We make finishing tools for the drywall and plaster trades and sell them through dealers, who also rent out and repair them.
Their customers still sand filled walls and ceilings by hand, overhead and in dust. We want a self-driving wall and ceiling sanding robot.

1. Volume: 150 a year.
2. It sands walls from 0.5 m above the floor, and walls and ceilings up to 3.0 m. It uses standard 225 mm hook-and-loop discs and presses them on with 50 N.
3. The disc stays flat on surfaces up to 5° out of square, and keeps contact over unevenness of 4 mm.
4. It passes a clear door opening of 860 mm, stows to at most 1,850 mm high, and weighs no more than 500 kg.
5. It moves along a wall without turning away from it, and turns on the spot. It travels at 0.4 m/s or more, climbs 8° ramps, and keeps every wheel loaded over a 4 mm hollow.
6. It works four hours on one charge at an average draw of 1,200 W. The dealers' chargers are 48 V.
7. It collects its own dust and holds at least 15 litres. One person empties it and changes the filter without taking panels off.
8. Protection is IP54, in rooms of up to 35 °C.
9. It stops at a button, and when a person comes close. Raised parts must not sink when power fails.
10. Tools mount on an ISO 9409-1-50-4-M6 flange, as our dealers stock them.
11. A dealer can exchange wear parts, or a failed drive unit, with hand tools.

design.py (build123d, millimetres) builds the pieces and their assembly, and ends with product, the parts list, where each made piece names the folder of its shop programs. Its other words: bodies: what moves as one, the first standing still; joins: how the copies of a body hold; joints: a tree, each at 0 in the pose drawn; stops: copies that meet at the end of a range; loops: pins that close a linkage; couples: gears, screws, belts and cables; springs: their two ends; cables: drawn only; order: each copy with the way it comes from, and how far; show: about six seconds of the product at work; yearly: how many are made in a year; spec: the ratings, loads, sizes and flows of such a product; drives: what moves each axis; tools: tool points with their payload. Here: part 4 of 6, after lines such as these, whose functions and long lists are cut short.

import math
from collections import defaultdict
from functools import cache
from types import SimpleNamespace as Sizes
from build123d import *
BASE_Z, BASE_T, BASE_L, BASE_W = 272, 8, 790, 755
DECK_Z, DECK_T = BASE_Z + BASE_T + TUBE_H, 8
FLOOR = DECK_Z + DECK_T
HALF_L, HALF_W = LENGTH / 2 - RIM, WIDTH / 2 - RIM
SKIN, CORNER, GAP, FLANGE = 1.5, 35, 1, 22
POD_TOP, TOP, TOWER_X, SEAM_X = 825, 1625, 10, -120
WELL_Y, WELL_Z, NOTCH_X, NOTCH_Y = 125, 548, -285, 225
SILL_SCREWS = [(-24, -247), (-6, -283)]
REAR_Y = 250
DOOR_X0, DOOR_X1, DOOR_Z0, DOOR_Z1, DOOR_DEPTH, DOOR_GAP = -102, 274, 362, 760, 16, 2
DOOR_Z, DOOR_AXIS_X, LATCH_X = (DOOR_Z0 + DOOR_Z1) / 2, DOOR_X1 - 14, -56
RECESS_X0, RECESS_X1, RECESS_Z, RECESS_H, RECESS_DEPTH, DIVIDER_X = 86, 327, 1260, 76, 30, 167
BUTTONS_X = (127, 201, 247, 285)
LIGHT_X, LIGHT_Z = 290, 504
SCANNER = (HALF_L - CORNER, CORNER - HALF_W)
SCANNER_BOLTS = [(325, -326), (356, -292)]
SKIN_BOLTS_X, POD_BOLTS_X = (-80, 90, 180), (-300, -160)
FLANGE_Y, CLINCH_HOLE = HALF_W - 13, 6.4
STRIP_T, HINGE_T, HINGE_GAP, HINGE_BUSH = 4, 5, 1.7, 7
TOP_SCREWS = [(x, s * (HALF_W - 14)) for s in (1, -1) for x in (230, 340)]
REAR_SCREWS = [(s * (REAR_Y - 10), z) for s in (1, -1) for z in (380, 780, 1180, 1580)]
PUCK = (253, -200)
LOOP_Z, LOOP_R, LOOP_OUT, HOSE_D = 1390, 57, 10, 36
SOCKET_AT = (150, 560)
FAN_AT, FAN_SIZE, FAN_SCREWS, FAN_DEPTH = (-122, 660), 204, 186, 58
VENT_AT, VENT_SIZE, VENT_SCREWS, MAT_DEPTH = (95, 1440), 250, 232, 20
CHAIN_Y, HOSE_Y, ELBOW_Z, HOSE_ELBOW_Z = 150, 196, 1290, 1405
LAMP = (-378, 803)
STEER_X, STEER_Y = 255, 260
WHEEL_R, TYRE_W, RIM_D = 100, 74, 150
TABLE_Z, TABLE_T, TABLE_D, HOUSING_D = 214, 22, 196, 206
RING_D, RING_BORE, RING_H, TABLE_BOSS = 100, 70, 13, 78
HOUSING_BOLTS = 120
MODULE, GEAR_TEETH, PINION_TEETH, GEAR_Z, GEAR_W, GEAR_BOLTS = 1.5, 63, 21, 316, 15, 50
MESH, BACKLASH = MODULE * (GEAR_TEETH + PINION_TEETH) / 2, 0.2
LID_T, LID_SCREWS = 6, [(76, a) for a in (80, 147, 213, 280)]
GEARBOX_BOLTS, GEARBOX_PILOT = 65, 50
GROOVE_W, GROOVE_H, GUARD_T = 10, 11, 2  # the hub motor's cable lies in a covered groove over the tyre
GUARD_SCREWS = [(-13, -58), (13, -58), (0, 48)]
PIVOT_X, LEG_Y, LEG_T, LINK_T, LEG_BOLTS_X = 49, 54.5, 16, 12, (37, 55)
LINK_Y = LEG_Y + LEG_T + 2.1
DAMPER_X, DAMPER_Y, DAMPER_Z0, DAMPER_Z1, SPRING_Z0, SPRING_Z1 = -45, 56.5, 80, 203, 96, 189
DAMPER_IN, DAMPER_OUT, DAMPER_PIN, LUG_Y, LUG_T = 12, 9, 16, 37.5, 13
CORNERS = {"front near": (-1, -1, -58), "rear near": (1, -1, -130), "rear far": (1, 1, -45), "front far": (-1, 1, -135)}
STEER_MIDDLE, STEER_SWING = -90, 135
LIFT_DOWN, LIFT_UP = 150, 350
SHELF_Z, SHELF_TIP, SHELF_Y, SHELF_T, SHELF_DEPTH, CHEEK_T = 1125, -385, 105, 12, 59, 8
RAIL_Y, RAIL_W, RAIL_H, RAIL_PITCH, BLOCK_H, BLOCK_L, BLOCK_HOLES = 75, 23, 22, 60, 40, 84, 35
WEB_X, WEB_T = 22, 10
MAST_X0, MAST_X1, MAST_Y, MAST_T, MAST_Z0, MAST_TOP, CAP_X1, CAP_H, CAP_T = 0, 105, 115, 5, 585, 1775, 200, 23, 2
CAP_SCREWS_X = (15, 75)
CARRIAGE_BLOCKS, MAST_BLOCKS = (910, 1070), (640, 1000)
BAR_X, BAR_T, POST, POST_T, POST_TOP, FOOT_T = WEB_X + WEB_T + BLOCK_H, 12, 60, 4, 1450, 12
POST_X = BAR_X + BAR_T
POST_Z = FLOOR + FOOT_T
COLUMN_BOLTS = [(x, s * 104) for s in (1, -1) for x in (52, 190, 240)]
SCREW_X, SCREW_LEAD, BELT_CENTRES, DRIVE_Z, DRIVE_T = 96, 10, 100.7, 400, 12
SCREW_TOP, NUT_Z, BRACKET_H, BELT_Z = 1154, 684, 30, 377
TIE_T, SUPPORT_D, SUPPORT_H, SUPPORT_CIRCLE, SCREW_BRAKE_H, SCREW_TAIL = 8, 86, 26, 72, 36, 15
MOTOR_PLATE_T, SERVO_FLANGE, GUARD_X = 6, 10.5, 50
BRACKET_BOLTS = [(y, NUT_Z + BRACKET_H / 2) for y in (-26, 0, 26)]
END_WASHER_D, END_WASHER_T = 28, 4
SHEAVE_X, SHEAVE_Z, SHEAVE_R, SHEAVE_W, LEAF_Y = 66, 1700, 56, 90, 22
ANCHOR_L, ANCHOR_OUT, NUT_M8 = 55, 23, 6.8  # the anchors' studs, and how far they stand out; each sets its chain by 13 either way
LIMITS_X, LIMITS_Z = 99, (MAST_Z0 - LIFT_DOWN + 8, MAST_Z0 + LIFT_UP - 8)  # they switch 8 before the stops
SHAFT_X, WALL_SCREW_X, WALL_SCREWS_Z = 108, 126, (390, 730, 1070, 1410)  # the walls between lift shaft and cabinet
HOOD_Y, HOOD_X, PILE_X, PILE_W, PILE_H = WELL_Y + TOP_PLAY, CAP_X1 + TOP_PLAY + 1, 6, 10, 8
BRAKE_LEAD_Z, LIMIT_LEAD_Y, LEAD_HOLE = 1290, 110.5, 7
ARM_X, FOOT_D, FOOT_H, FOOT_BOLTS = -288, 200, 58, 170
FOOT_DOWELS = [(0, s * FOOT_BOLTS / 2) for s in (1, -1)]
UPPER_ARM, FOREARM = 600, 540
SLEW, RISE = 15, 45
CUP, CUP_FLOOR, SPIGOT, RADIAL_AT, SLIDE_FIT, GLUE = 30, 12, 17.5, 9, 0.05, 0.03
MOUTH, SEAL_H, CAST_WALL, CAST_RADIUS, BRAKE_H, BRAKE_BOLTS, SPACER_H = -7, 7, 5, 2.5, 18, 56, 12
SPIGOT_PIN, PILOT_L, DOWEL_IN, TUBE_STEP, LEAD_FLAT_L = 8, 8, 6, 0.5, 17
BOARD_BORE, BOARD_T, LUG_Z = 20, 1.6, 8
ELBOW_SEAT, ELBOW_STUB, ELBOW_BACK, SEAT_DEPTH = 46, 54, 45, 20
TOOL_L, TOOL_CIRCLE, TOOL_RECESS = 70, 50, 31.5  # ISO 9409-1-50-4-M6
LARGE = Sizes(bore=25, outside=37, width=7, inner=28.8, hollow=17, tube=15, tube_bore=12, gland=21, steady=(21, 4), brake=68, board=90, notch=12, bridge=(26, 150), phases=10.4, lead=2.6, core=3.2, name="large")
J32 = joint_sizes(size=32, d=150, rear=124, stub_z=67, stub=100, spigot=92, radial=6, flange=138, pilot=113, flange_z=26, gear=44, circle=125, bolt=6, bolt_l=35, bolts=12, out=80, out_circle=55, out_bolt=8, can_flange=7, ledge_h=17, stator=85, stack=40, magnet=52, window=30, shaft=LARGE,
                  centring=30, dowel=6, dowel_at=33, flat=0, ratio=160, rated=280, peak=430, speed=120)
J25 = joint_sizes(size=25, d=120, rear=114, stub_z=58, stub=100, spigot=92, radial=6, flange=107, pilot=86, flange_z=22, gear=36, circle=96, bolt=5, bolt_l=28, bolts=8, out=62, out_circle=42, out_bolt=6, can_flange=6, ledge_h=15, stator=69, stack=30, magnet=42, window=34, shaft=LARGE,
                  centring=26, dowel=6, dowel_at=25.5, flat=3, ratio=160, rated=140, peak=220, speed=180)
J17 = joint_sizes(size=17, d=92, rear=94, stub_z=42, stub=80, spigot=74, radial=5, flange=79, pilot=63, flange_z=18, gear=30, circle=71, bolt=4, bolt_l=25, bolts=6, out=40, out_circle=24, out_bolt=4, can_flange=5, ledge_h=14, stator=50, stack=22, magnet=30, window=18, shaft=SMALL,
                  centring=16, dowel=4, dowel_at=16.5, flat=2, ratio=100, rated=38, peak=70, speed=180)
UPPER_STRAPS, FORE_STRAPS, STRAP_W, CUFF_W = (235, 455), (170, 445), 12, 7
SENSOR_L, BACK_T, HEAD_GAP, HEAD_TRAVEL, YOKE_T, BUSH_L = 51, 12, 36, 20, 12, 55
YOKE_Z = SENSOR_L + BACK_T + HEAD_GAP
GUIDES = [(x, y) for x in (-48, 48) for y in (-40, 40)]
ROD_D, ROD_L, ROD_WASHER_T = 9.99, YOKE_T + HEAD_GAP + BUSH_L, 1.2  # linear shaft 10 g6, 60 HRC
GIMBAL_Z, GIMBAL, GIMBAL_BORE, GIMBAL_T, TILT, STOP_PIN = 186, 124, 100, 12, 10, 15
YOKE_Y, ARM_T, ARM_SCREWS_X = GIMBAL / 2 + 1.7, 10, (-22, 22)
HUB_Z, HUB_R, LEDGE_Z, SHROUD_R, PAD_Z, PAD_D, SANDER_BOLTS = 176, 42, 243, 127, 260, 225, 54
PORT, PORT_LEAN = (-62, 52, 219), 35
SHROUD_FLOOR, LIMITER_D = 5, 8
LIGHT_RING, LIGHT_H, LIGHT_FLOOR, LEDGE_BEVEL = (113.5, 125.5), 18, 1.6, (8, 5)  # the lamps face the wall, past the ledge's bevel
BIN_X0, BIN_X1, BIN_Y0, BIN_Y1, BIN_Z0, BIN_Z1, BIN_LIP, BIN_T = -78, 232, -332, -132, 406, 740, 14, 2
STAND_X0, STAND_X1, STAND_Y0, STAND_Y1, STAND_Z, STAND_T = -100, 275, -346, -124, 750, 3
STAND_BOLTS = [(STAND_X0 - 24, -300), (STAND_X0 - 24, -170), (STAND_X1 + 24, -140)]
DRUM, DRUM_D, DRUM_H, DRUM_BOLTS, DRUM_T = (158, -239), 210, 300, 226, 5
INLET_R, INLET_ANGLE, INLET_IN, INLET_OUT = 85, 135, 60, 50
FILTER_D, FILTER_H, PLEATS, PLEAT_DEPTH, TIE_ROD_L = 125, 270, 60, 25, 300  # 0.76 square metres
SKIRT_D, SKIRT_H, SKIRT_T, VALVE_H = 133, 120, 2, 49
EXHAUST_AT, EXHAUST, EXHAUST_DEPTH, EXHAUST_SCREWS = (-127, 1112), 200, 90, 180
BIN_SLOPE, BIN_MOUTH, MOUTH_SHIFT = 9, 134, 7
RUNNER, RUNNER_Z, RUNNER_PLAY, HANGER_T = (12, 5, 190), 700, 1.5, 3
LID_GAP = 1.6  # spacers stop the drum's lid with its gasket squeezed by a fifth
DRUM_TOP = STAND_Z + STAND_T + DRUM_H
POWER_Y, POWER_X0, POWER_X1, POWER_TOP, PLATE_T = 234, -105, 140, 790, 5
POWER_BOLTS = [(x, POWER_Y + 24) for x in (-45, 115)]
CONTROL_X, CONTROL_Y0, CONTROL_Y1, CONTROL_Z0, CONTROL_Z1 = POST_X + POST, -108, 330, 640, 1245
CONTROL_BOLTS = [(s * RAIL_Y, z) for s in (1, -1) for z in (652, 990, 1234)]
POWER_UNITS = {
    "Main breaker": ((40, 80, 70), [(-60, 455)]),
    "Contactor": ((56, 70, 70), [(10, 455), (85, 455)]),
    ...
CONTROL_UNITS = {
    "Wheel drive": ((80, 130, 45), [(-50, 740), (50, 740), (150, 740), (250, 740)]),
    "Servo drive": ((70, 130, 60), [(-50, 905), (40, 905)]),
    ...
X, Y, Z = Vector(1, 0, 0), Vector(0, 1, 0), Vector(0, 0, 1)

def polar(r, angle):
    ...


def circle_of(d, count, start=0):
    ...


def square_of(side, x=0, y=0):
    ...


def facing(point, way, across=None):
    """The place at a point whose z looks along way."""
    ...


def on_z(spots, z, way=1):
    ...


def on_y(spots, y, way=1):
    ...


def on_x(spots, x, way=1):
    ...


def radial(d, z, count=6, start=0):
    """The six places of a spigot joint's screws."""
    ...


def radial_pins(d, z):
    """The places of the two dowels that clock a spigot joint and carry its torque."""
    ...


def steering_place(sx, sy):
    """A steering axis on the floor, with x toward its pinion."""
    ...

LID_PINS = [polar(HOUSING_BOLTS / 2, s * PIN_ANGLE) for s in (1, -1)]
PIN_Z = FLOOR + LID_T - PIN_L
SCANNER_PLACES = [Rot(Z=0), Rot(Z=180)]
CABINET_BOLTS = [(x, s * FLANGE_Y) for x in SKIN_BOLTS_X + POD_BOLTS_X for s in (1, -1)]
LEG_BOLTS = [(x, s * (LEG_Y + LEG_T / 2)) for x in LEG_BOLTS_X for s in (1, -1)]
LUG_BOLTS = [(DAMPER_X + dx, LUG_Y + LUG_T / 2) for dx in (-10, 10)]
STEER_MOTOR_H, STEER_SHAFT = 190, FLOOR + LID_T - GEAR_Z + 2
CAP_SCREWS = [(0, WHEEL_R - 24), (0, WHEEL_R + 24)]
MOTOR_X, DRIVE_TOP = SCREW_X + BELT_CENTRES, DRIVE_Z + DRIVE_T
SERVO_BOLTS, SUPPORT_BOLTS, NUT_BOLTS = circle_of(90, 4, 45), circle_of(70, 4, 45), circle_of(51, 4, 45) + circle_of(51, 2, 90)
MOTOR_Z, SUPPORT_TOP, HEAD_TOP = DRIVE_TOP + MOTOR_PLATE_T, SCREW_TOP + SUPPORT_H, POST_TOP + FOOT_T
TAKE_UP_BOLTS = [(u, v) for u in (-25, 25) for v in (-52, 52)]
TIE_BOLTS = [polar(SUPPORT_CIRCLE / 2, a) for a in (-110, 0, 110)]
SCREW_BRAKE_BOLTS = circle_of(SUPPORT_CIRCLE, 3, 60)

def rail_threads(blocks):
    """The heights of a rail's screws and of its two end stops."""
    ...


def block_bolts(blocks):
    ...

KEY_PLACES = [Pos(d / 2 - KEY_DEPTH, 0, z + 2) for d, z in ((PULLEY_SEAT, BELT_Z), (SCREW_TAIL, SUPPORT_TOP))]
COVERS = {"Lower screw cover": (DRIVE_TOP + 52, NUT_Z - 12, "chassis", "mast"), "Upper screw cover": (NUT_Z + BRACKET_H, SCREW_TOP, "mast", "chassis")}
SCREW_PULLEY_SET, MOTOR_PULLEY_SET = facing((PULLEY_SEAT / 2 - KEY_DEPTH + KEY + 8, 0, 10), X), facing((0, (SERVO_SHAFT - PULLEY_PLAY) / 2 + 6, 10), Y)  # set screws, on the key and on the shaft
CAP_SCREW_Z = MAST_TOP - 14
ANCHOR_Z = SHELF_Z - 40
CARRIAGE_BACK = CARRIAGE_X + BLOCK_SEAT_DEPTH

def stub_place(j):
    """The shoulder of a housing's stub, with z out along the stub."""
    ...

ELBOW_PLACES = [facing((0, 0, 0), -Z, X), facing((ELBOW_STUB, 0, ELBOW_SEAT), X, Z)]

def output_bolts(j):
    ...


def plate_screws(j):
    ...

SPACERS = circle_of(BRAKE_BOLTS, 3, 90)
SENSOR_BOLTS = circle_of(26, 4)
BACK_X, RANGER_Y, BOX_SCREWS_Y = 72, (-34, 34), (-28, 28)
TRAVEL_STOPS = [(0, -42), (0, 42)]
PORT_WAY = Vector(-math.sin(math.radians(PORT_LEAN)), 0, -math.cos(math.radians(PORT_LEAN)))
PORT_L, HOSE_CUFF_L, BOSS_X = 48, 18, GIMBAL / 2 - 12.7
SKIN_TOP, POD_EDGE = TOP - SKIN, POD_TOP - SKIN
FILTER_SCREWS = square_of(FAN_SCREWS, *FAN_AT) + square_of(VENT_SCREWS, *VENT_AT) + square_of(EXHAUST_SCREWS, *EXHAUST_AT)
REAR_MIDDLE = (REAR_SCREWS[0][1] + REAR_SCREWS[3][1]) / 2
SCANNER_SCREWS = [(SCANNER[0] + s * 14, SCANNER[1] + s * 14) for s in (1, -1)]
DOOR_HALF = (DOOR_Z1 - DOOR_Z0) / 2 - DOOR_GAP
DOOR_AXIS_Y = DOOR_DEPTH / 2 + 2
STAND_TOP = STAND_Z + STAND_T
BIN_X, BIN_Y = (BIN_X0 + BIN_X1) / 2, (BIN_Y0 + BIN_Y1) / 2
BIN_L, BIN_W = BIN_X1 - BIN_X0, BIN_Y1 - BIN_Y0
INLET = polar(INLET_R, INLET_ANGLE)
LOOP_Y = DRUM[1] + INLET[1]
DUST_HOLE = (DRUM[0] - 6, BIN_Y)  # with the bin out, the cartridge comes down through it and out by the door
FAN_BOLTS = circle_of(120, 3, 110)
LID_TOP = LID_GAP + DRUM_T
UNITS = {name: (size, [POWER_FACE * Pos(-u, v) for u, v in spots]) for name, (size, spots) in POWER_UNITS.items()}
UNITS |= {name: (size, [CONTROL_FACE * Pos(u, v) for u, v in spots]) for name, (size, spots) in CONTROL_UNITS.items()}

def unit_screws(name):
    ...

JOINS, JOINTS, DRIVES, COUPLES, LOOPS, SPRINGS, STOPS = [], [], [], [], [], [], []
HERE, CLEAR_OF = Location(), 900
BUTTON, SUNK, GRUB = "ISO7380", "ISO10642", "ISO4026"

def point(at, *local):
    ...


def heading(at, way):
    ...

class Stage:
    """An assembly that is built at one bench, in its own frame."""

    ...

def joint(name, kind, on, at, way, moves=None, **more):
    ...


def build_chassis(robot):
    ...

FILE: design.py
def build_wheel_module(robot, corner):
    sx, sy, angle = CORNERS[corner]
    steer, swing, wheel, tube, rod, pinion = (f"{corner} {w}" for w in ("steering", "swing", "wheel", "damper", "damper rod", "pinion"))
    fixed = steering_place(sx, sy)
    m = robot.bench(f"{corner} module", steer, Pos(sx * STEER_X, sy * STEER_Y) * Rot(Z=angle))
    table, top = m.put("Turntable"), TABLE_Z + TABLE_T
    for s in (1, -1):
        m.put("Fork leg", Pos(0, s * (LEG_Y + LEG_T / 2)), -Z)
    m.screws(8, 35, on_z(LEG_BOLTS, top))
    m.put("Damper lug", way=-Z)
    m.screws(5, 30, on_z(LUG_BOLTS, top))
    m.put("Cable seal", Pos(0, 0, BASE_Z + 2.8), join="press", to=table)
    m.put("Cable guard", way=-Z)
    m.screws(4, 10, on_z(GUARD_SCREWS, TABLE_Z - GUARD_T, -1), BUTTON)

    axle_at = facing((0, 0, WHEEL_R), Y, X)
    hub = m.bench(f"{corner} hub", swing)
    axle, shell = hub.unit([("Hub motor axle", axle_at), ("Hub motor shell", axle_at, wheel)])
    hub.put("Tyre", axle_at, Y, wheel, "glue", shell)  # the tyre comes vulcanised on the motor
    m.take(hub, -Z)
    eye_top, eye_low = Pos(DAMPER_X, DAMPER_Y, DAMPER_Z1), Pos(DAMPER_X, DAMPER_Y, DAMPER_Z0)
    for s, piece in ((1, "Spring link"), (-1, "Cable link")):
        side = m.bench(f"{corner} {piece.lower()}", swing)
        link = side.put(piece, Pos(0, s * (LINK_Y + LINK_T / 2)))
        side.put("Link bush", facing((PIVOT_X, s * LINK_Y, WHEEL_R), Y * s), Y * s, join="press", to=link)
        if s > 0:
            *_, coil = side.unit([("Damper tube", eye_top, tube), ("Damper rod", eye_low, rod), ("Wheel spring", Pos(DAMPER_X, DAMPER_Y, SPRING_Z0), steer)], -Y)
            side.put("Long pivot", facing((DAMPER_X, LINK_Y, DAMPER_Z0), -Y), -Y)
        m.put("Link washer", facing((PIVOT_X, s * (LEG_Y + LEG_T), WHEEL_R), Y * s), Y * s)
        m.take(side, Y * s)
        m.put("Link pivot", facing((PIVOT_X, s * (LEG_Y + LEG_T), WHEEL_R), Y * s), Y * s)
        m.put("Axle washer", facing((0, s * (LINK_Y + LINK_T), WHEEL_R), Y * s), Y * s, swing)
        m.put("Axle nut", facing((0, s * (LINK_Y + LINK_T + 2.5), WHEEL_R), Y * s), Y * s, swing)
    m.put("Short pivot", facing((DAMPER_X, LUG_Y + LUG_T, DAMPER_Z1), Y), Y)
    m.put("Axle cap", facing((0, -LINK_Y - LINK_T, WHEEL_R), -Y, X), -Y, swing)
    m.screws(4, 12, on_y(CAP_SCREWS, -LINK_Y - LINK_T - 3, -1), body=swing)

    h = robot.bench(f"{corner} housing", at=fixed)
    housing = h.put("Steering housing")
    h.put("Steering seal", Pos(0, 0, top + 10), -Z, join="press", to=housing)
    outer, inner = h.unit([("Slewing outer ring", Pos(0, 0, BASE_Z - RING_H)), ("Slewing inner ring", Pos(0, 0, BASE_Z - RING_H), steer)])
    JOINS.extend([[outer, housing, "press"], [inner, table, "press"]])
    for spot in LID_PINS:
        h.put("Lid pin", Pos(*spot, PIN_Z), join="press", to=housing)
    m.take(h)
    robot.take(m, -Z)
    robot.screws(8, 20, [fixed * p for p in on_z(circle_of(HOUSING_BOLTS, 4), BASE_Z + BASE_T)])
    gear = robot.put("Steering gear", m.at * Pos(0, 0, BASE_Z), body=steer)
    robot.screws(6, 20, [m.at * p for p in on_z(circle_of(GEAR_BOLTS, 6), BASE_Z + 12)], body=steer)
    lid = robot.put("Steering lid", fixed * Pos(0, 0, FLOOR))
    robot.put("Grommet", fixed * Pos(0, 0, FLOOR + LID_T), join="press", to=lid)
    robot.washered(5, 14, [fixed * p for p in on_z([polar(*s) for s in LID_SCREWS], FLOOR + LID_T)])
    lead = (angle - math.degrees(math.atan2(-sy, sx))) * GEAR_TEETH / PINION_TEETH
    phase = Rot(Z=180 + 180 / PINION_TEETH - lead)
    g = robot.bench(f"{corner} gearmotor", pinion, fixed * Pos(MESH, 0, FLOOR + LID_T))
    motor = g.unit([("Steering motor", Rot(Z=90), "chassis"), ("Steering motor shaft", phase)])
    small = g.put("Steering pinion", Pos(0, 0, -STEER_SHAFT) * phase, -Z)
    g.put("Pinion washer", Pos(0, 0, -STEER_SHAFT - 1.6), -Z)
    g.screws(5, 12, on_z([(0, 0)], -STEER_SHAFT - 1.6, -1))
    robot.take(g)
    robot.screws(5, 14, [g.at * p for p in on_z(square_of(GEARBOX_BOLTS), 8)])

    middle = STEER_MIDDLE - angle
    joint(steer, "hinge", "chassis", m.at, Z, range=[middle - STEER_SWING, middle + STEER_SWING])
    joint(pinion, "hinge", "chassis", g.at, Z)
    joint(swing, "hinge", steer, m.at * Pos(PIVOT_X, 0, WHEEL_R), Y, range=[-5.4, 7.2])
    joint(wheel, "hinge", swing, m.at * Pos(0, 0, WHEEL_R), Y)
    joint(tube, "hinge", steer, m.at * eye_top, Y)
    joint(rod, "slide", tube, m.at * eye_top, Z, range=[-DAMPER_OUT, DAMPER_IN])
    LOOPS.append({"between": [rod, swing], "at": point(m.at * eye_low), "axis": heading(m.at, Y)})
    SPRINGS.append({"copy": coil, "from": [rod, point(m.at, DAMPER_X, DAMPER_Y, SPRING_Z0)], "to": [tube, point(m.at, DAMPER_X, DAMPER_Y, SPRING_Z1)]})
    COUPLES.append({"follows": pinion, "drive": steer, "ratio": -GEAR_TEETH / PINION_TEETH, "between": [small, gear]})
    DRIVES.append({"joint": steer, "by": motor, "rated": 40, "peak": 100, "speed": 90})
    DRIVES.append({"joint": wheel, "by": [axle, shell], "rated": 25, "peak": 70, "speed": 290, "brake": True})
    return m.at, g.at


def fit_rails(stage, piece, blocks, x, riders, end):
    """Two rails on the face at x, with end stops, and blocks that run on from the upper or lower end."""
    heights, stops, runners = rail_threads(blocks), [], []
    for y in (-RAIL_Y, RAIL_Y):
        stage.put(piece, Pos(x, y), -X)
        stage.screws(6, 22, on_x([(y, z) for z in heights[1:-1]], x - RAIL_H + 9, -1))
        runners += [stage.put("Rail block", Pos(x, y, z), Z * end, riders) for z in blocks[::end]][::end]
        stops += [stage.put("End stop", Pos(x, y, z), -X) for z in (heights[0], heights[-1])]
        stage.screws(6, 22, on_x([(y, heights[0]), (y, heights[-1])], x - 13, -1))
    return list(zip(runners, stops))[:2]


def fit_anchors(stage, x, top, t):
    """Both chains' anchors, each locked in a plate between two nuts."""
    for y in (-LEAF_Y, LEAF_Y):
        a = stage.bench(f"{stage.name} {'near' if y < 0 else 'far'} anchor", at=Pos(x, y, top))
        a.put("Chain anchor", Pos(0, 0, ANCHOR_OUT))
        a.put("Anchor nut", way=-Z)
        stage.take(a)
        stage.put("Anchor nut", Pos(x, y, top - t - NUT_M8), -Z, travel=ANCHOR_L)


def build_lift(robot):
    c = robot.bench("column")
    foot = c.put("Column foot")
    posts = [c.put(piece, Pos(POST_X + POST / 2, s * RAIL_Y, POST_Z), join="weld", to=foot) for piece, s in (("Near post", -1), ("Far post", 1))]
    gussets = [c.put("Column gusset", Pos(0, s * RAIL_Y), X, join="weld", to=[foot, post]) for s, post in zip((-1, 1), posts)]
    c.put("Drive shelf", way=X, join="weld", to=posts + gussets)
    c.put("Belt guard", way=-X, join="weld", to=[foot, *posts])
    for piece in ("Column tie", "Lower column back"):
        c.put(piece, way=X, join="weld", to=posts)
    sheet = c.put("Upper column back", way=X, join="weld", to=posts)
    head = c.put("Column head", join="weld", to=posts)
    for s, post in zip((-1, 1), posts):
        c.put("Rail bar", Pos(BAR_X + BAR_T / 2, s * RAIL_Y), -X, join="weld", to=post)
    c.put("Lead grommet", facing((CONTROL_X + SKIN, 0, BRAKE_LEAD_Z), X), X, join="press", to=sheet)
    fit_anchors(c, SHEAVE_X + SHEAVE_R, HEAD_TOP, FOOT_T)

    at = Pos(SCREW_X, 0)
    s = c.bench("ball screw set", "lift screw")
    shaft, nut = s.unit([("Ball screw", at), ("Ball nut", at * Pos(0, 0, NUT_Z), "mast")])
    s.put("Nut bracket", body="mast")
    s.screws(6, 22, [at * p for p in on_z(NUT_BOLTS, NUT_Z - 12, -1)], body="mast")
    for (piece, (low, high, under, over)), way in zip(COVERS.items(), (-Z, Z)):
        coil = s.put(piece, at * Pos(0, 0, low), way, "chassis")
        SPRINGS.append({"copy": coil, "from": [under, point(at, 0, 0, low)], "to": [over, point(at, 0, 0, high)]})
    s.unit([("Fixed support", at * Pos(0, 0, DRIVE_TOP), "chassis"), ("Fixed support rings", at * Pos(0, 0, DRIVE_TOP))], -Z)
    s.put("Lock nut", at * Pos(0, 0, DRIVE_Z), -Z)
    s.put("Pulley key", at * KEY_PLACES[0], X, join="press", to=shaft)
    s.put("Top support", at * Pos(0, 0, SCREW_TOP), body="chassis")
    inner, _ = s.unit([("Bearing 6004 inner", at * Pos(0, 0, SCREW_TOP + 6)), ("Bearing 6004 outer", at * Pos(0, 0, SCREW_TOP + 6), "chassis")])
    JOINS.append([inner, shaft, "press"])
    s.put("Pulley key", at * KEY_PLACES[1], X, join="press", to=shaft)
    s.unit([("Screw brake", at * Pos(0, 0, SUPPORT_TOP), "chassis"), ("Screw brake disc", at * Pos(0, 0, SUPPORT_TOP))])
    s.screws(4, 45, [at * p for p in on_z(SCREW_BRAKE_BOLTS, SUPPORT_TOP + SCREW_BRAKE_H)], body="chassis")
    c.take(s, path=[Z * 45, X * -200])
    c.screws(6, 30, [at * p for p in on_z(SUPPORT_BOLTS, DRIVE_TOP + 22)], path=[Z * 150])
    c.washered(6, 20, [at * p for p in on_z(TIE_BOLTS, SCREW_TOP - TIE_T, -1)])
    large = c.put("Screw pulley", at * Pos(0, 0, BELT_Z), -Z, "lift screw", "press", shaft)
    c.screws(5, 8, [at * Pos(0, 0, BELT_Z) * SCREW_PULLEY_SET], GRUB, "lift screw", [X * 200])
    d = c.bench("lift motor set", "lift motor", Pos(MOTOR_X, 0, MOTOR_Z))
    motor = d.unit([("Lift motor", HERE, "chassis"), ("Lift motor shaft", HERE)])
    d.put("Motor plate", way=-Z, body="chassis")
    d.screws(6, 16, on_z(SERVO_BOLTS, SERVO_FLANGE), body="chassis")
    # The servo's bearings and encoder bear no press: the pulley slides on over its key, and the end screw (7 N m, thread locker) clamps it
    small = d.put("Motor pulley", Pos(0, 0, BELT_Z - MOTOR_Z), -Z)
    d.put("Pulley washer", Pos(0, 0, BELT_Z - MOTOR_Z - END_WASHER_T), -Z)
    d.screws(6, 16, on_z([(0, 0)], BELT_Z - MOTOR_Z - END_WASHER_T, -1))
    d.screws(5, 6, [Pos(0, 0, BELT_Z - MOTOR_Z) * MOTOR_PULLEY_SET], GRUB, path=[Y * 60])
    c.take(d, path=[Z * 60, X * 200])
    belt = c.put("Lift belt", at * Pos(0, 0, BELT_Z + 2.5), in_place="wound")
    c.washered(6, 18, [d.at * p for p in on_z(TAKE_UP_BOLTS, 0)])
    robot.take(c)
    for spots in (COLUMN_BOLTS[:3], COLUMN_BOLTS[3:]):
        robot.screws(8, 20, on_z(spots, POST_Z), path=[Z * 250])
    for z in LIMITS_Z:
        where = Pos(LIMITS_X, RAIL_Y + POST / 2, z)
        robot.put("Limit switch", where, Y)
        robot.screws(3, 8, [where * p for p in on_y([(0, -8), (0, 8)], 4)])
    ends = {"lift": fit_rails(robot, "Column rail", MAST_BLOCKS, BAR_X, "mast", 1)}

    m = robot.bench("mast frame", "mast")
    web = m.put("Mast web")
    cheeks = [m.put(piece, Pos(0, side * (MAST_Y + MAST_T / 2)), Y * side, join="weld", to=web) for piece, side in (("Near mast cheek", -1), ("Far mast cheek", 1))]
    m.put("Mast brow", way=-X, join="weld", to=cheeks)
    for side, cheek in zip((-1, 1), cheeks):
        m.put("Brush strip", Pos(0, side * (MAST_Y + MAST_T / 2)), -X, join="glue", to=cheek)
    p = m.bench("chain pulley set", at=facing((SHEAVE_X, 0, SHEAVE_Z), Y, X))
    axle, sheave = p.put("Pulley axle"), p.put("Chain pulley", body="chain pulley")
    for side in (1, -1):
        seat = facing((0, 0, side * (SHEAVE_W / 2 - 12)), Z * side)
        inner, outer = p.unit([("Bearing 6004 inner", seat), ("Bearing 6004 outer", seat, "chain pulley")], Z * side)
        JOINS.extend([[inner, axle, "press"], [outer, sheave, "press"]])
        p.put("Pulley spacer", seat * Pos(0, 0, 12), Z * side)
    m.take(p)
    m.screws(6, 16, [facing((SHEAVE_X, side * (MAST_Y + MAST_T), SHEAVE_Z), Y * side) for side in (1, -1)], SUNK)
    m.put("Mast cap")
    m.screws(4, 6, [q for side in (1, -1) for q in on_y([(x, CAP_SCREW_Z) for x in CAP_SCREWS_X], side * (MAST_Y + MAST_T + CAP_T), side)], BUTTON)
    ends["carriage"] = fit_rails(m, "Mast rail", CARRIAGE_BLOCKS, WEB_X, "carriage", -1)
    robot.take(m, -X)
    robot.screws(6, 16, on_x(block_bolts(MAST_BLOCKS), WEB_X, -1), BUTTON, "mast")
    robot.screws(10, 25, on_x(BRACKET_BOLTS, WEB_X, -1), body="mast")
    for piece, side in (("Near shaft wall", -1), ("Far shaft wall", 1)):
        wall = robot.put(piece, way=Y * side)
        robot.screws(4, 8, on_y([(WALL_SCREW_X, z) for z in WALL_SCREWS_Z], side * (RAIL_Y + POST / 2 + SKIN), side), BUTTON)
        robot.put("Hatch seal", Pos(0, side * (WELL_Y + PILE_H / 2)), Y * side, join="glue", to=wall)
    robot.put("Hood gasket", way=X, join="glue", to=head)

    k = robot.bench("carriage frame", "carriage")
    back = k.put("Carriage plate")
    k.put("Anchor lug", way=X, join="weld", to=back)
    shelf = k.put("Shelf plate", join="weld", to=back)
    sides = [k.put("Shelf cheek", Pos(0, side * (SHELF_Y + CHEEK_T / 2)), Y * side, join="weld", to=[back, shelf]) for side in (-1, 1)]
    for piece in ("Chain guide", "Hose guide"):
        k.put(piece, way=Y, join="weld", to=sides[1])
    fit_anchors(k, SHEAVE_X - SHEAVE_R, ANCHOR_Z, SHELF_T)
    robot.take(k, -X)
    robot.screws(6, 18, on_x(block_bolts(CARRIAGE_BLOCKS), CARRIAGE_BACK - SHELF_T, -1), body="carriage")

    joint("lift", "slide", "chassis", Pos(BAR_X, 0, sum(MAST_BLOCKS) / 2), Z, "mast", range=[-LIFT_DOWN, LIFT_UP])
    joint("carriage", "slide", "mast", Pos(WEB_X, 0, sum(CARRIAGE_BLOCKS) / 2), Z, range=[-LIFT_DOWN, LIFT_UP])
    joint("lift screw", "hinge", "chassis", at * Pos(0, 0, DRIVE_TOP), Z)
    joint("lift motor", "hinge", "chassis", d.at, Z)
    joint("chain pulley", "hinge", "mast", p.at, Z)
    STOPS.extend({"joint": name, "at": end, "between": list(pair)} for name, pairs in ends.items() for end, pair in zip((-LIFT_DOWN, LIFT_UP), pairs))
    COUPLES.extend([{"follows": "lift screw", "drive": "lift", "ratio": -360 / SCREW_LEAD, "between": [shaft, nut], "unit": True},
                    {"follows": "lift motor", "drive": "lift screw", "between": [small, large], "belt": belt},
                    # Two leaf chains LH0822 (ISO 4347, 75 pitches of 12.7, 22 kN each) double the mast's stroke over an idler; they are drawn round
                    {"follows": "carriage", "drive": "lift", "ratio": 1, "cable": True}])
    DRIVES.append({"joint": "lift", "by": motor, "rated": 2700, "peak": 6000, "speed": 75, "brake": True})


def build_joint(name, j, at, out, housed, driven, last=False):
    """One arm joint: at is its housing's frame, out that of its output; housed and driven are the links that carry them."""
    s, n, rotor = j.shaft, j.size, f"{name} rotor"
    kind, bearing = s.name.title(), "Bearing 6805" if s is LARGE else "Bearing 6803"
    turn = at.inverse() * out
    unit = Stage(f"{name} joint", housed, at)
    housing = unit.put(f"Joint housing {n}")

    r = unit.bench(f"{name} rotor set", rotor)
    shaft = r.put(f"Rotor shaft {n}")
    magnet = r.put(f"Rotor {n}", Pos(0, 0, j.gear + 15), join="glue", to=shaft)
    seats = Pos(0, 0, j.gear + 10 - s.width), Pos(0, 0, j.can_end - 3)
    rings = [r.unit([(f"{bearing} inner", seat), (f"{bearing} outer", seat, housed)], way) for seat, way in zip(seats, (-Z, Z))]
    r.put(f"{kind} tube seal", Pos(0, 0, j.gear - 10), -Z, join="press", to=shaft)
    steady, seat = "Bearing 6702" if s is LARGE else "Bearing 679", Pos(0, 0, j.brake_z + BRAKE_H - 1 - s.steady[1])
    held, _ = r.unit([(f"{steady} outer", seat), (f"{steady} inner", seat, driven)])
    m = unit.bench(f"{name} motor")
    can = m.put(f"Motor can {n}")
    coil = m.put(f"Stator {n}", Pos(0, 0, j.gear + 13), join="glue", to=can)
    m.take(r)
    # Only the inner rings are pressed. The front outer ring slides home in retaining compound and locates the rotor; the rear one floats under a wave spring
    m.put(f"{kind} wave spring", Pos(0, 0, j.can_end - 3 + s.width - 0.1))
    m.put(f"End plate {n}")
    JOINS.extend([*([inner, shaft, "press"] for inner, _ in rings), [rings[0][1], can, "glue"], [held, shaft, "press"]])
    if j is not J17:
        m.screws(3, 14, on_z(plate_screws(j), j.brake_z))
    back, holder = Pos(0, 0, j.brake_z), "Elbow brake" if j is J25 else f"{kind} brake"
    _, disc = m.unit([(holder, back), (f"{holder} disc", back, rotor)])
    m.screws(3, 25 if j is J17 else 20, on_z(circle_of(BRAKE_BOLTS, 3, 30), j.brake_z + BRAKE_H - 5))
    m.put(f"{kind} motor ring", back * Pos(0, 0, 13.5), body=rotor, join="glue", to=shaft)
    m.put(f"{kind} encoder reader", back * Pos(0, 0, BRAKE_H))
    for spot in SPACERS:
        m.put("Board spacer", Pos(*spot, j.board - SPACER_H))
    unit.take(m, -Z)

    _, spline, wave = unit.unit([(f"Reducer body {n}", HERE), (f"Reducer output {n}", turn, driven), (f"Wave generator {n}", HERE, rotor)], -Z)
    JOINS.extend([[wave, shaft, "glue"], [disc, shaft, "glue"]])
    unit.screws(j.bolt, j.bolt_l, on_z(circle_of(j.circle, j.bolts, 180 / j.bolts), j.flange_z, -1))
    unit.put(f"Joint seal {n}", Pos(0, 0, MOUTH), -Z, join="press", to=housing)
    o = Stage(f"{name} output", driven, out)
    cup = o.put("Tool flange" if last else f"Output cup {n}")
    tube = o.put(f"Cable tube {n}", join="press", to=cup)
    o.put("Wrist dowel" if j is J17 else "Output dowel", Pos(j.dowel_at, 0, -DOWEL_IN), join="press", to=cup)
    unit.take(o, -Z)
    unit.screws(j.out_bolt, 20 if j is J17 else 25, [turn * p for p in on_z(output_bolts(j), -CUP_FLOOR, -1)], body=driven)
    unit.put(f"{kind} output ring", Pos(0, 0, j.board - SPACER_H + 0.5), body=driven, join="glue", to=tube)
    unit.put("Large driver board" if s is LARGE else "Driver board", Pos(0, 0, j.board))
    unit.screws(3, 6, on_z(SPACERS, j.board + BOARD_T))
    c = unit.bench(f"{name} cap")
    cap = c.put(f"Joint cap {n}")
    c.put(f"Cap ring {n}", Pos(0, 0, j.rear - 2.5), -Z, join="press", to=cap)
    unit.take(c)
    unit.screws(3, 10, on_z(circle_of(j.cap_circle, 4, 45), j.rear + 3))

    joint(rotor, "hinge", housed, at, Z)
    COUPLES.append({"follows": rotor, "drive": name, "ratio": -j.ratio, "between": [wave, spline], "unit": True})
    # Rated: the motor's steady torque through the reducer at 70 %, and no more than the reducer's mean load; peak: within its repeated peak
    DRIVES.append({"joint": name, "by": [coil, magnet], "rated": j.rated, "peak": j.peak, "speed": j.speed, "brake": True})
    return unit, housing, cup


AHEAD, ASIDE = Vector(*polar(1, 180 - SLEW)), Vector(*polar(1, 270 - SLEW))
UPWARD = AHEAD * math.cos(math.radians(RISE)) + Z * math.sin(math.radians(RISE))
FOOT_AT = Pos(ARM_X, 0, SHELF_Z)
J1_AT = facing((ARM_X, 0, SHELF_Z + FOOT_H + CUP), Z, ASIDE)
J2_OUT = J1_AT * stub_place(J32) * Pos(0, 0, CUP)
J2_AT = facing(J2_OUT.position, ASIDE, UPWARD)
UPPER_AT = facing(J2_AT.position + ASIDE * J32.stub_z, UPWARD, ASIDE)
J3_AT = facing(UPPER_AT.position + UPWARD * UPPER_ARM - ASIDE * J25.stub_z, ASIDE, -UPWARD)
ELBOW_AT = facing(J3_AT.position - ASIDE * CUP, -ASIDE, -Z)
FORE_AT = facing(ELBOW_AT.position - ASIDE * ELBOW_SEAT, -Z, ASIDE)
J4_AT = facing(FORE_AT.position - Z * FOREARM + ASIDE * J17.stub_z, -ASIDE, Z)
J5_AT = facing(J4_AT.position + ASIDE * (CUP + J17.seat) - Z * J17.stub_z, Z, -ASIDE)
J6_AT = facing(J5_AT.position - Z * (CUP + J17.seat) - X * J17.stub_z, X, Z)
HEAD_AT = facing(J6_AT.position - X * TOOL_L, -X, Z)
LINKS = ["carriage", "shoulder", "upper arm", "forearm", "first wrist", "second wrist", "flange"]
FOLD = RISE + 90
# Each joint: its size, its housing's frame, its output's frame, the link that houses it, the link at its output, its axis and range.
# The ranges are the bare arm's; with hoses and cover on, the controller keeps J1 and the wrist within 170 degrees each way
ARM_JOINTS = {
    "J1": (J32, J1_AT, FOOT_AT * Pos(0, 0, FOOT_H + CUP), "shoulder", "carriage", -Z, [-360 - SLEW, 360 - SLEW]),
    "J2": (J32, J2_AT, J2_OUT, "upper arm", "shoulder", -ASIDE, [-270 - RISE, 450 - RISE]),
    "J3": (J25, J3_AT, ELBOW_AT * ELBOW_PLACES[0] * Pos(0, 0, CUP), "upper arm", "forearm", -ASIDE, [FOLD - 160, FOLD + 160]),
    "J4": (J17, J4_AT, J5_AT * stub_place(J17) * Pos(0, 0, CUP), "forearm", "first wrist", -ASIDE, [-360, 360]),
    "J5": (J17, J5_AT, J6_AT * stub_place(J17) * Pos(0, 0, CUP), "first wrist", "second wrist", Z, [-360, 360]),
    "J6": (J17, J6_AT, J6_AT, "second wrist", "flange", -X, [-360, 360]),
}


def build_arm(robot):
    made = {name: build_joint(name, j, at, out, housed, driven, name == "J6") for name, (j, at, out, housed, driven, _, _) in ARM_JOINTS.items()}
    for k, (name, (j, at, _, _, _, axis, limits)) in enumerate(ARM_JOINTS.items()):
        joint(name, "hinge", LINKS[k], Pos(at.position), axis, LINKS[k + 1], range=limits)

    def close(stage, place, j, body, spigot):
        """Two dowels are driven through a socket into its spigot, and six screws hold the two together."""
        for at in (place * p for p in radial_pins(j.stub, RADIAL_AT)):
            stage.put("Spigot dowel", at, heading(at, Z), body, "press", spigot, travel=23)
        stage.screws(j.radial, 12, [place * p for p in radial(j.stub, RADIAL_AT)], BUTTON, body)

    def close_stub(name, stage=robot):
        j, at, _, housed, *_ = ARM_JOINTS[name]
        close(stage, at * stub_place(j), j, housed, made[name][1])

    for spot in FOOT_DOWELS:
        robot.put("Foot dowel", FOOT_AT * Pos(*spot, -10), body="carriage", join="press", to="Shelf plate-1")
    robot.put("Foot seal", FOOT_AT, body="carriage", join="press", to="Shelf plate-1")
    foot = robot.put("Arm foot", FOOT_AT, body="carriage")
    robot.screws(8, 22, [FOOT_AT * p for p in on_z(circle_of(FOOT_BOLTS, 4, 45), 12)], body="carriage")
    shoulder = robot.bench("shoulder set")
    shoulder.take(made["J2"][0])
    shoulder.put("Upper arm tube", UPPER_AT * Pos(0, 0, J32.seat), UPWARD, "upper arm")
    close_stub("J2", shoulder)
    shoulder.take(made["J1"][0], -ASIDE)
    close_stub("J1", shoulder)
    robot.take(shoulder)
    close(robot, FOOT_AT * Pos(0, 0, FOOT_H), J32, "carriage", foot)
    robot.take(made["J3"][0], UPWARD)
    close_stub("J3")
    forearm = robot.bench("forearm set", "forearm")
    elbow = forearm.put("Elbow casting", ELBOW_AT)
    forearm.put("Forearm tube", FORE_AT * Pos(0, 0, ELBOW_STUB), -Z)
    close(forearm, ELBOW_AT * ELBOW_PLACES[1], J17, "forearm", elbow)
    robot.take(forearm, -ASIDE)
    close(robot, ELBOW_AT * ELBOW_PLACES[0], J25, "forearm", elbow)
    for name, way in (("J4", -Z), ("J5", ASIDE), ("J6", -Z)):
        robot.take(made[name][0], way)
        close_stub(name)
    robot.put("Flange lamp", HEAD_AT * Pos(0, 0, -16), -X, "flange", "glue", made["J6"][2])
    build_head(robot)

    # Each sleeve and hood is two panels, sewn along one seam; it is wrapped round the arm, and hook-and-loop tape closes the other seam
    def wrap(panels, body, hem=()):
        first = robot.put(*panels[0], body=body, join="sew", to=hem, in_place="tied")
        return [first, robot.put(*panels[1], body=body, join="sew", to=first, in_place="tied")]

    def sleeve(link, at, cuff, straps):
        bands = [robot.put(cuff, at * Pos(0, 0, z - CUFF_W / 2), body=link.lower(), join="glue", to=f"{link} tube-1", in_place="wound") for z in straps]
        return wrap([(f"{link} sleeve", at * Rot(Z=turn)) for turn in (90, 270)], link.lower(), bands)

    upper, fore = sleeve("Upper arm", UPPER_AT, "Base cuff", UPPER_STRAPS), sleeve("Forearm", FORE_AT, "Wrist cuff", FORE_STRAPS)
    cuffs = [robot.put(piece, at * stub_place(j) * Pos(0, 0, CUP + MOUTH - 1 - CUFF_W), body=body, join="glue", to=made[name][2], in_place="wound")
             for piece, at, j, body, name in (("Base cuff", J1_AT, J32, "shoulder", "J2"), ("Wrist cuff", J5_AT, J17, "first wrist", "J4"), ("Wrist cuff", J6_AT, J17, "second wrist", "J5"))]
    for piece, at, body, hem in (("Base hood", J1_AT, "shoulder", cuffs[0]), ("Shoulder hood", J2_AT, "upper arm", upper), ("Elbow hood", J3_AT, "upper arm", upper), ("Forearm hood", ELBOW_AT, "forearm", fore),
                                 ("First wrist hood", J4_AT, "forearm", fore), ("Second wrist hood", J5_AT, "first wrist", cuffs[1]), ("Third wrist hood", J6_AT, "second wrist", cuffs[2])):
        wrap([(piece, at), (piece + " back", at)], body, hem)
    for z in UPPER_STRAPS:
        robot.put("Hose strap", UPPER_AT * Pos(0, 0, z - STRAP_W / 2), body="upper arm", join="tie", to=upper, in_place="tied")
    for z in FORE_STRAPS:
        robot.put("Sleeve strap", FORE_AT * Pos(0, 0, z - STRAP_W / 2), body="forearm", join="tie", to=fore, in_place="tied")

def build_head(robot):
    f = robot.bench("force sensor set", "flange", HEAD_AT)
    sensor = f.put("Force sensor")
    f.put("Tool dowel", Pos(TOOL_CIRCLE / 2, 0, -7), -Z, join="press", to=sensor)
    robot.take(f, -X)
    robot.screws(6, 20, [HEAD_AT * p for p in on_z(circle_of(TOOL_CIRCLE, 4, 45), 10)], body="flange")
    top, middle = SENSOR_L + BACK_T, SENSOR_L + BACK_T / 2
    b = robot.bench("back plate set", "flange", HEAD_AT)
    plate = b.put("Back plate")
    bushes = [b.put("Guide bush", Pos(x, y, top - BUSH_L), -Z, join="glue", to=plate) for x, y in GUIDES]
    posts = [b.put("Travel stop", Pos(*spot, top)) for spot in TRAVEL_STOPS]
    for y in RANGER_Y:
        b.put("Range sensor", Pos(BACK_X, y, middle), X)
        b.screws(3, 12, on_x([(y + dy, middle) for dy in (-9, 9)], BACK_X + 7))
    b.put("Head junction box", Pos(-BACK_X, 0, middle), -X)
    b.screws(4, 12, on_x([(y, middle) for y in BOX_SCREWS_Y], -BACK_X - 5, -1))
    robot.take(b, -X)
    robot.screws(5, 20, [HEAD_AT * p for p in on_z(SENSOR_BOLTS, top)], body="flange")

    s = robot.bench("sander", "shroud", HEAD_AT)
    shroud = s.put("Shroud")
    sides = (1, -1)
    for side in sides:
        s.put("Pivot insert", facing((side * BOSS_X, 0, GIMBAL_Z), X * side), X * side, join="press", to=shroud)
    motor_screws = on_z(circle_of(SANDER_BOLTS, 4, 45), HUB_Z + SHROUD_FLOOR)
    for place in motor_screws:
        s.put("Compression limiter", place, join="press", to=shroud)
    lamp = s.bench("work light")
    trough = lamp.put("Light diffuser", join="glue", to=shroud)
    lamp.put("Light board", Pos(0, 0, LEDGE_Z - LIGHT_H + LIGHT_FLOOR), join="glue", to=trough)
    s.take(lamp, path=[Z * -20, Vector(-14, 8, -12), Z * -150])
    g = s.bench("gimbal", "gimbal")
    gimbal = g.put("Gimbal ring", Pos(0, 0, GIMBAL_Z))
    pin = g.put("Stop pin", facing((STOP_PIN, -GIMBAL / 2 + 13, GIMBAL_Z), -Y), -Y, join="press", to=gimbal)
    s.take(g, -Z)
    for side in sides:
        s.put("Ring pivot", facing((side * BOSS_X, 0, GIMBAL_Z), X * side), X * side)
    motor = s.unit([("Sander motor", HERE), ("Sander spindle", HERE, "disc")], -Z)
    s.screws(5, 14, [place * Pos(0, 0, 1) for place in motor_screws])
    s.put("Hose cuff", facing(PORT, PORT_WAY) * Pos(0, 0, PORT_L - HOSE_CUFF_L), PORT_WAY, join="press", to=shroud)
    s.put("Brush rim", Pos(0, 0, LEDGE_Z + 7), join="glue", to=shroud)  # held by hook-and-loop tape and pulled off when worn
    pad = s.put("Backing pad", body="disc")
    s.put("Pad washer", Pos(0, 0, PAD_Z - 11), body="disc")
    s.screws(8, 16, on_z([(0, 0)], PAD_Z - 9.4), BUTTON, "disc")
    s.put("Abrasive disc", body="disc", join="glue", to=pad)  # held by hook and loop
    y = robot.bench("yoke set", "yoke", HEAD_AT)
    y.take(s)
    g = y.bench("guide set")
    yoke, arms = g.put("Yoke plate"), []
    for spot in GUIDES:
        g.put("Guide rod", facing((*spot, YOKE_Z + YOKE_T), -Z), -Z, join="press", to=yoke)
    y.take(g, -Z)
    for side in sides:
        y.put("Yoke washer", facing((0, side * GIMBAL / 2, GIMBAL_Z), Y * side), Y * side, "gimbal")
        arms.append(y.put("Yoke arm", Pos(0, side * (YOKE_Y + ARM_T / 2)), Y * side))
        y.screws(5, 20, on_y([(x, YOKE_Z + YOKE_T / 2) for x in ARM_SCREWS_X], side * (YOKE_Y + ARM_T), side))
        y.put("Yoke pivot", facing((0, side * GIMBAL / 2, GIMBAL_Z), Y * side), Y * side, "gimbal")
    for spot in GUIDES:
        coil = robot.put("Head spring", HEAD_AT * Pos(*spot, top), -X, "flange")
        SPRINGS.append({"copy": coil, "from": ["flange", point(HEAD_AT, *spot, top)], "to": ["yoke", point(HEAD_AT, *spot, YOKE_Z)]})
    robot.take(y, -X)
    ends = [HEAD_AT * facing((*spot, top - BUSH_L), -Z) for spot in GUIDES]
    washers = [robot.put("Rod washer", end, X, "yoke", travel=15) for end in ends]
    robot.screws(5, 10, [end * Pos(0, 0, ROD_WASHER_T) for end in ends], body="yoke")

    pivot = HEAD_AT * Pos(0, 0, GIMBAL_Z)
    joint("head slide", "slide", "flange", HEAD_AT * Pos(0, 0, top), -Z, "yoke", range=[0, HEAD_TRAVEL])
    joint("head tilt", "hinge", "yoke", pivot, Y, "gimbal", range=[-TILT, TILT], holds_by="load")
    joint("head swivel", "hinge", "gimbal", pivot, X, "shroud", range=[-TILT, TILT], holds_by="load")
    joint("disc", "hinge", "shroud", pivot, Z)
    STOPS.extend({"joint": "head slide", "at": at, "between": pair} for at, pair in ((0, [washers[0], bushes[0]]), (HEAD_TRAVEL, [yoke, posts[0]])))
    STOPS.extend({"joint": name, "at": side * TILT, "between": pair} for side in sides for name, pair in (("head tilt", [pin, arms[1]]), ("head swivel", [shroud, gimbal])))
    DRIVES.append({"joint": "disc", "by": motor, "rated": 3.8, "peak": 8, "speed": 12000})


DRUM_AT = Pos(*DRUM, DRUM_TOP)


def build_dust_unit(robot):
    u = robot.bench("dust unit")
    stand = u.put("Dust stand")
    u.put("Stand leg", way=-Z, join="weld", to=stand)
    (w, t, _), reach = RUNNER, BIN_L / 2 + BIN_LIP + GAP
    sloped = lambda x, y, up: Pos(x, y, RUNNER_Z) * Rot(X=BIN_SLOPE) * Pos(0, 0, up) * Rot(X=90)
    for s, name in ((-1, "front"), (1, "rear")):
        h = u.bench(f"{name} bin track")
        hanger = h.put("Bin hanger", Pos(BIN_X + s * (reach + HANGER_T / 2), 0))
        for up in (-t, t + RUNNER_PLAY):  # the bin's own runner lies on the lower one, and the upper keeps it from tipping
            h.put("Bin runner", sloped(BIN_X + s * (reach - w / 2), BIN_Y, up), X * -s, join="weld", to=hanger)
        u.take(h, -Z)
        JOINS.append([hanger, stand, "weld"])
    u.put("Bin stop", way=-Z, join="weld", to=stand)
    drum = u.put("Filter drum", Pos(*DRUM, STAND_TOP), join="weld", to=stand)
    u.put("Drum flange", DRUM_AT * Pos(0, 0, -DRUM_T), join="weld", to=drum)
    gasket = u.put("Bin gasket", Pos(*DUST_HOLE, STAND_Z - 10), -Y, join="glue", to=stand)
    u.put("Drum gasket", DRUM_AT)
    for spot in circle_of(DRUM_BOLTS, 6, 30):
        u.put("Gasket spacer", DRUM_AT * Pos(*spot))
    f = u.bench("drum lid set", at=DRUM_AT)
    lid = f.put("Drum lid", Pos(0, 0, LID_GAP))
    pipe = f.put("Inlet pipe", Pos(*INLET, -INLET_IN), join="weld", to=lid)
    f.put("Inlet deflector", Pos(*INLET, LID_GAP) * Rot(Z=INLET_ANGLE), -Z, join="weld", to=lid)
    f.put("Filter skirt", Pos(0, 0, LID_GAP - SKIRT_H), -Z, join="weld", to=lid)
    f.put("Tie rod", Pos(0, 0, LID_TOP), -Z)
    f.put("Anchor nut", Pos(0, 0, LID_GAP - NUT_M8), -Z)
    f.put("Cleaning valve", Pos(0, 0, LID_TOP))
    f.put("Suction fan", Pos(0, 0, LID_TOP + VALVE_H))
    f.screws(5, 60, on_z(FAN_BOLTS, LID_TOP + VALVE_H + 6.5))
    f.put("Hose cuff", Pos(*INLET, INLET_OUT - HOSE_CUFF_L), join="press", to=pipe)
    u.take(f)
    u.screws(5, 12, [DRUM_AT * p for p in on_z(circle_of(DRUM_BOLTS, 6, 30), LID_TOP)])
    robot.take(u, path=[Z * 220, Y * -500])
    robot.screws(6, 10, on_z(STAND_BOLTS, FLOOR + STAND_T))
    robot.put("Filter cartridge", DRUM_AT * Pos(0, 0, LID_GAP), path=[Z * -330, Y * -400])  # the way it is changed
    robot.put("Filter knob", DRUM_AT * Pos(0, 0, LID_GAP - FILTER_H), path=[Z * -100, Y * -400])
    b = robot.bench("dust bin", "bin", Pos(BIN_X, BIN_Y))
    floor = b.put("Bin floor")
    front = b.put("Bin wall", join="weld", to=floor)
    back = b.put("Bin wall", Rot(Z=180), join="weld", to=[floor, front])
    for s, wall in ((1, front), (-1, back)):
        b.put("Bin runner", sloped(s * (BIN_L + w) / 2, 0, 0), X * s, join="weld", to=wall)
    rim = b.put("Bin rim", Pos(-BIN_X, -BIN_Y), join="weld", to=[front, back])
    b.put("Bin handle", Pos(0, -BIN_W / 2, 640), -Y, join="weld", to=front)
    out = Vector(0, *polar(1, 180 + BIN_SLOPE))
    robot.take(b, out, travel=300)
    joint("bin", "slide", "chassis", Pos(BIN_X, BIN_Y, RUNNER_Z), out, range=[0, 260], comes_out=True, after={"near latch": 90, "near door": 100}, holds_by=[gasket, rim])


def build_electrics(robot):
    for piece, names, way, bolts, size in (("Control plate", CONTROL_UNITS, X, on_x(CONTROL_BOLTS, CONTROL_X + PLATE_T), (4, 10)), ("Power plate", POWER_UNITS, Z, on_z(POWER_BOLTS, FLOOR + PLATE_T), (6, 12))):
        e = robot.bench(piece.lower() + " set")
        plate = e.put(piece)
        if names is POWER_UNITS:
            e.put("Slot grommet", way=Y, join="press", to=plate)
        for name in names:
            for at in UNITS[name][1]:
                e.put(name, at, heading(at, Z))
        e.screws(4, 6, [at * Pos(*p, 2) for name in names for at in UNITS[name][1] for p in unit_screws(name)])
        robot.take(e, way)
        robot.screws(*size, bolts)


def fit_device(stage, piece, at, wall=SKIN, nut="Panel nut", nut_h=5):
    stage.put(piece, at, heading(at, Z), travel=70)
    stage.put(nut, at * Pos(0, 0, -wall - nut_h), heading(at, -Z), travel=70)


def fit_clinch_nuts(stage, sheet, places):
    for place in places:
        stage.put("Clinch nut", place, heading(place, Z), join="press", to=sheet, travel=8)


def fit_elbow(stage, y, z):
    stage.put("Hose elbow", Pos(TOWER_X, y, z), -X)
    stage.put("Bulkhead nut", facing((TOWER_X + SKIN, y, z), X, Z), X, travel=60)


TRAY_AT = Pos(0, -HALF_W, RECESS_Z)
LAMP_AT = facing((LAMP[0], WELL_Y, LAMP[1]), -Y)
FAN_PLACE, VENT_PLACE, EXHAUST_PLACE = (facing((HALF_L - SKIN, *spot), X, Y) for spot in (FAN_AT, VENT_AT, EXHAUST_AT))


def build_cabinet(robot):
    for turn, name in zip(SCANNER_PLACES, ("rear", "front")):
        c = robot.bench(f"{name} scanner set", at=turn)
        plate = c.put("Scanner plate")
        c.put("Corner cover", way=X - Y, join="weld", to=plate)
        c.put("Scanner", Pos(*SCANNER, FLOOR), -Z)
        c.screws(4, 10, on_z(SCANNER_SCREWS, FLOOR + 4))
        robot.take(c, heading(turn, X - Y))
        robot.screws(5, 10, [turn * p for p in on_z(SCANNER_BOLTS, FLOOR + 4)])
        robot.put("Deck gasket", turn, join="glue", to="Deck plate-1", travel=30)

    n = robot.bench("nose")
    floor = n.put("Well floor")
    for side, s in (("Near", -1), ("Far", 1)):
        wall = n.put(f"{side} well wall", join="weld", to=floor)
        skin = n.put(f"{side} pod skin", way=Y * s, join="weld", to=[wall, floor])
        fit_clinch_nuts(n, skin, on_z([(x, s * FLANGE_Y) for x in POD_BOLTS_X], FLOOR + SKIN))
        n.put(f"{side} pod lid", join="weld", to=[skin, wall])
    n.put("Notch back", way=X, join="weld", to=[floor, wall])
    n.put("Well apron", way=X, join="weld", to=floor)
    fit_device(n, "Marker lamp", LAMP_AT)
    robot.take(n, path=[Z * 95, X * -600])

    for side, s in (("Near", -1), ("Far", 1)):
        flip = lambda z: Pos(0, 0, z) * Rot(X=90 + 90 * s)
        door, latch = f"{side.lower()} door", f"{side.lower()} latch"
        w = robot.bench(f"{side.lower()} side")
        skin = w.put(f"{side} skin")
        fit_clinch_nuts(w, skin, on_z([(x, s * FLANGE_Y) for x in SKIN_BOLTS_X], FLOOR + SKIN))
        ledge = w.put(f"{side} sill", Pos(0, 0, POD_TOP - SKIN / 2) * (Rot(X=180) if s > 0 else HERE), -X, join="weld", to=skin)
        w.put("Top rail", flip(SKIN_TOP - STRIP_T / 2), join="weld", to=skin)
        w.put("Rear strip", Pos(HALF_L - SKIN - STRIP_T / 2, s * REAR_Y, REAR_MIDDLE) * Rot(X=90 + 90 * s) * Pos(0, 0, -REAR_MIDDLE), Y * -s, join="weld", to=skin)
        face = flip(DOOR_Z) * Pos(0, -HALF_W)
        pivot = lambda end, z: facing((DOOR_AXIS_X, DOOR_AXIS_Y, end * (DOOR_HALF + z)), Z * end)
        for end in (1, -1):
            w.put("Hinge lug", face * Pos(DOOR_AXIS_X, 0, end * (DOOR_HALF + HINGE_GAP + HINGE_T / 2)), Y * -s, join="weld", to=skin)
        keeper = w.put("Latch keeper", face * Pos(DOOR_X0, 0, 30), Y * -s, join="weld", to=skin)
        if s < 0:
            fit_clinch_nuts(w, ledge, on_z(SILL_SCREWS, POD_EDGE, -1))
            w.screws(5, 8, on_z(SILL_SCREWS, POD_TOP), BUTTON)
            tray = w.put("Control tray", TRAY_AT, Y, join="weld", to=skin)
            w.put("Stop guard", TRAY_AT, -Y, join="weld", to=tray)
            for piece, x in zip(("Stop button", "Buzzer", "Main switch", "Reset button"), BUTTONS_X):
                fit_device(w, piece, TRAY_AT * facing((x, RECESS_DEPTH, 0), -Y, X))
        else:
            fit_elbow(w, CHAIN_Y, ELBOW_Z)
        w.put("Status light", flip(LIGHT_Z), X + Y * s, join="glue", to=skin)
        d = w.bench(door + " set", door, face)
        d.put("Door")
        body = d.put("Latch body", Pos(LATCH_X, 0, 0), -Y)
        d.put("Latch clamp", Pos(LATCH_X, 0, 0), Y)
        for end in (1, -1):
            d.put("Hinge bush", pivot(end, HINGE_GAP), Z * end, "chassis")
        w.take(d, Y * s)
        w.screws(5, 12, [face * pivot(end, HINGE_GAP - HINGE_BUSH) * Rot(X=180) for end in (1, -1)])  # they clamp the bushes, on which the door turns
        cam = w.put("Latch cam", face * Pos(LATCH_X, 0, 30), Y * -s, latch)
        robot.take(w, path=[Z * 95, Y * s * 400])
        joint(latch, "hinge", door, face * Pos(LATCH_X, 0, 30), Y, holds_by=[cam, body])  # it makes a quarter turn between stops inside the latch
        joint(door, "hinge", "chassis", face * Pos(DOOR_AXIS_X, DOOR_AXIS_Y, 0), Z, range=[0, 100], after={latch: 90}, holds_by=[cam, keeper])
    for place in on_z(CABINET_BOLTS, DECK_Z, -1):  # straight up through the base plate
        robot.screws(5, 14, [place], path=[Z * -120])

    t = robot.bench("top")
    cover = t.put("Top cover")
    for piece in ("Near hatch", "Far hatch", "Shaft hood"):
        t.put(piece, way=-Z, join="weld", to=cover)
    fit_elbow(t, HOSE_Y, HOSE_ELBOW_Z)
    fit_device(t, "Antenna", Pos(*PUCK, TOP), nut="Antenna nut")
    robot.take(t)
    robot.screws(4, 6, on_z(TOP_SCREWS, TOP), BUTTON)

    r = robot.bench("rear")
    r.put("Rear panel")
    r.put("Cooling fan", FAN_PLACE, -X)
    r.put("Outlet filter", EXHAUST_PLACE, -X)
    r.put("Exit filter", VENT_PLACE, -X)
    r.screws(4, 10, on_x(FILTER_SCREWS, HALF_L), BUTTON)
    fit_device(r, "Charging socket", facing((HALF_L, *SOCKET_AT), X), nut="Socket nut", nut_h=6)
    r.put("Hose loop", Pos(HALF_L, LOOP_Y, LOOP_Z), X)
    for s in (1, -1):
        r.put("Bulkhead nut", facing((HALF_L - SKIN, LOOP_Y, LOOP_Z + s * LOOP_R), -X), -X)
    robot.take(r, X)
    robot.screws(4, 6, on_x(REAR_SCREWS, HALF_L), BUTTON)


ROBOT = Stage("robot", "chassis")
build_chassis(ROBOT)
MODULES = {corner: build_wheel_module(ROBOT, corner) for corner in CORNERS}
build_lift(ROBOT)
build_dust_unit(ROBOT)
build_electrics(ROBOT)
build_cabinet(ROBOT)
build_arm(ROBOT)


# ---------------------------------------------------------------- cables, hoses and chains

CABLES = []
RUBBER_SHEATH, RED_LEAD, GREY_LEAD = "#1b1b1c rubber", "#b02018 plastic", "#77736e plastic"


def run(body, at, *corners):
    """Corners of a cable's way, in the frame at, on one body."""
    return [(body, (at * Pos(*corner)).position) for corner in corners]


def fixed(*corners):
    return run("chassis", HERE, *corners)


def lay(d, stations, finish):
    CABLES.append({"d": d, "finish": finish, "through": [[body, [round(v, 2) for v in p], [round(v, 4) for v in way]] for body, p, way in stations]})


def wire(d, corners, finish=RUBBER_SHEATH):
    """A cable in straight runs, with bends of just over three diameters' radius at its corners."""
    ways = [(b - a).normalized() for (_, a), (_, b) in zip(corners, corners[1:])]
    stations = [(*corners[0], ways[0])]
    for (body, p), u, v in zip(corners[1:], ways, ways[1:]):
        reach = d * max(3.1 * math.tan(math.radians(u.get_angle(v)) / 2), 1)
        stations += [(body, p - u * reach, u), (body, p + v * reach, v)]
    stations.append((*corners[-1], ways[-1]))
    lay(d, stations[:1] + [b for a, b in zip(stations, stations[1:]) if (b[1] - a[1]).length > 0.6], finish)


def hose(d, spots, first, last, finish=RUBBER_SHEATH):
    """A hose that swings smoothly through its spots."""
    legs = [b - a for (_, a), (_, b) in zip(spots, spots[1:])]
    ways = [Vector(first), *[u / u.length ** 2 + v / v.length ** 2 for u, v in zip(legs, legs[1:])], Vector(last)]
    lay(d, [(*spot, way.normalized()) for spot, way in zip(spots, ways)], finish)


def plug(name, across, out, k=0, up=0):
    """A unit's socket, and the corner so far in front of it."""
    (_, _, depth), places = UNITS[name]
    return run("chassis", places[k], (across, up, depth), (across, up, depth + out))


def link(d, a, b, *between, finish=RUBBER_SHEATH):
    wire(d, a + fixed(*between) + b[::-1], finish)


def rise(d, corners, name, across, k=0, up=0):
    """A cable that ends by climbing in front of the control plate to a unit."""
    wire(d, corners + plug(name, across, corners[-1][1].X - CONTROL_X - PLATE_T - UNITS[name][0][2], k, up)[::-1])
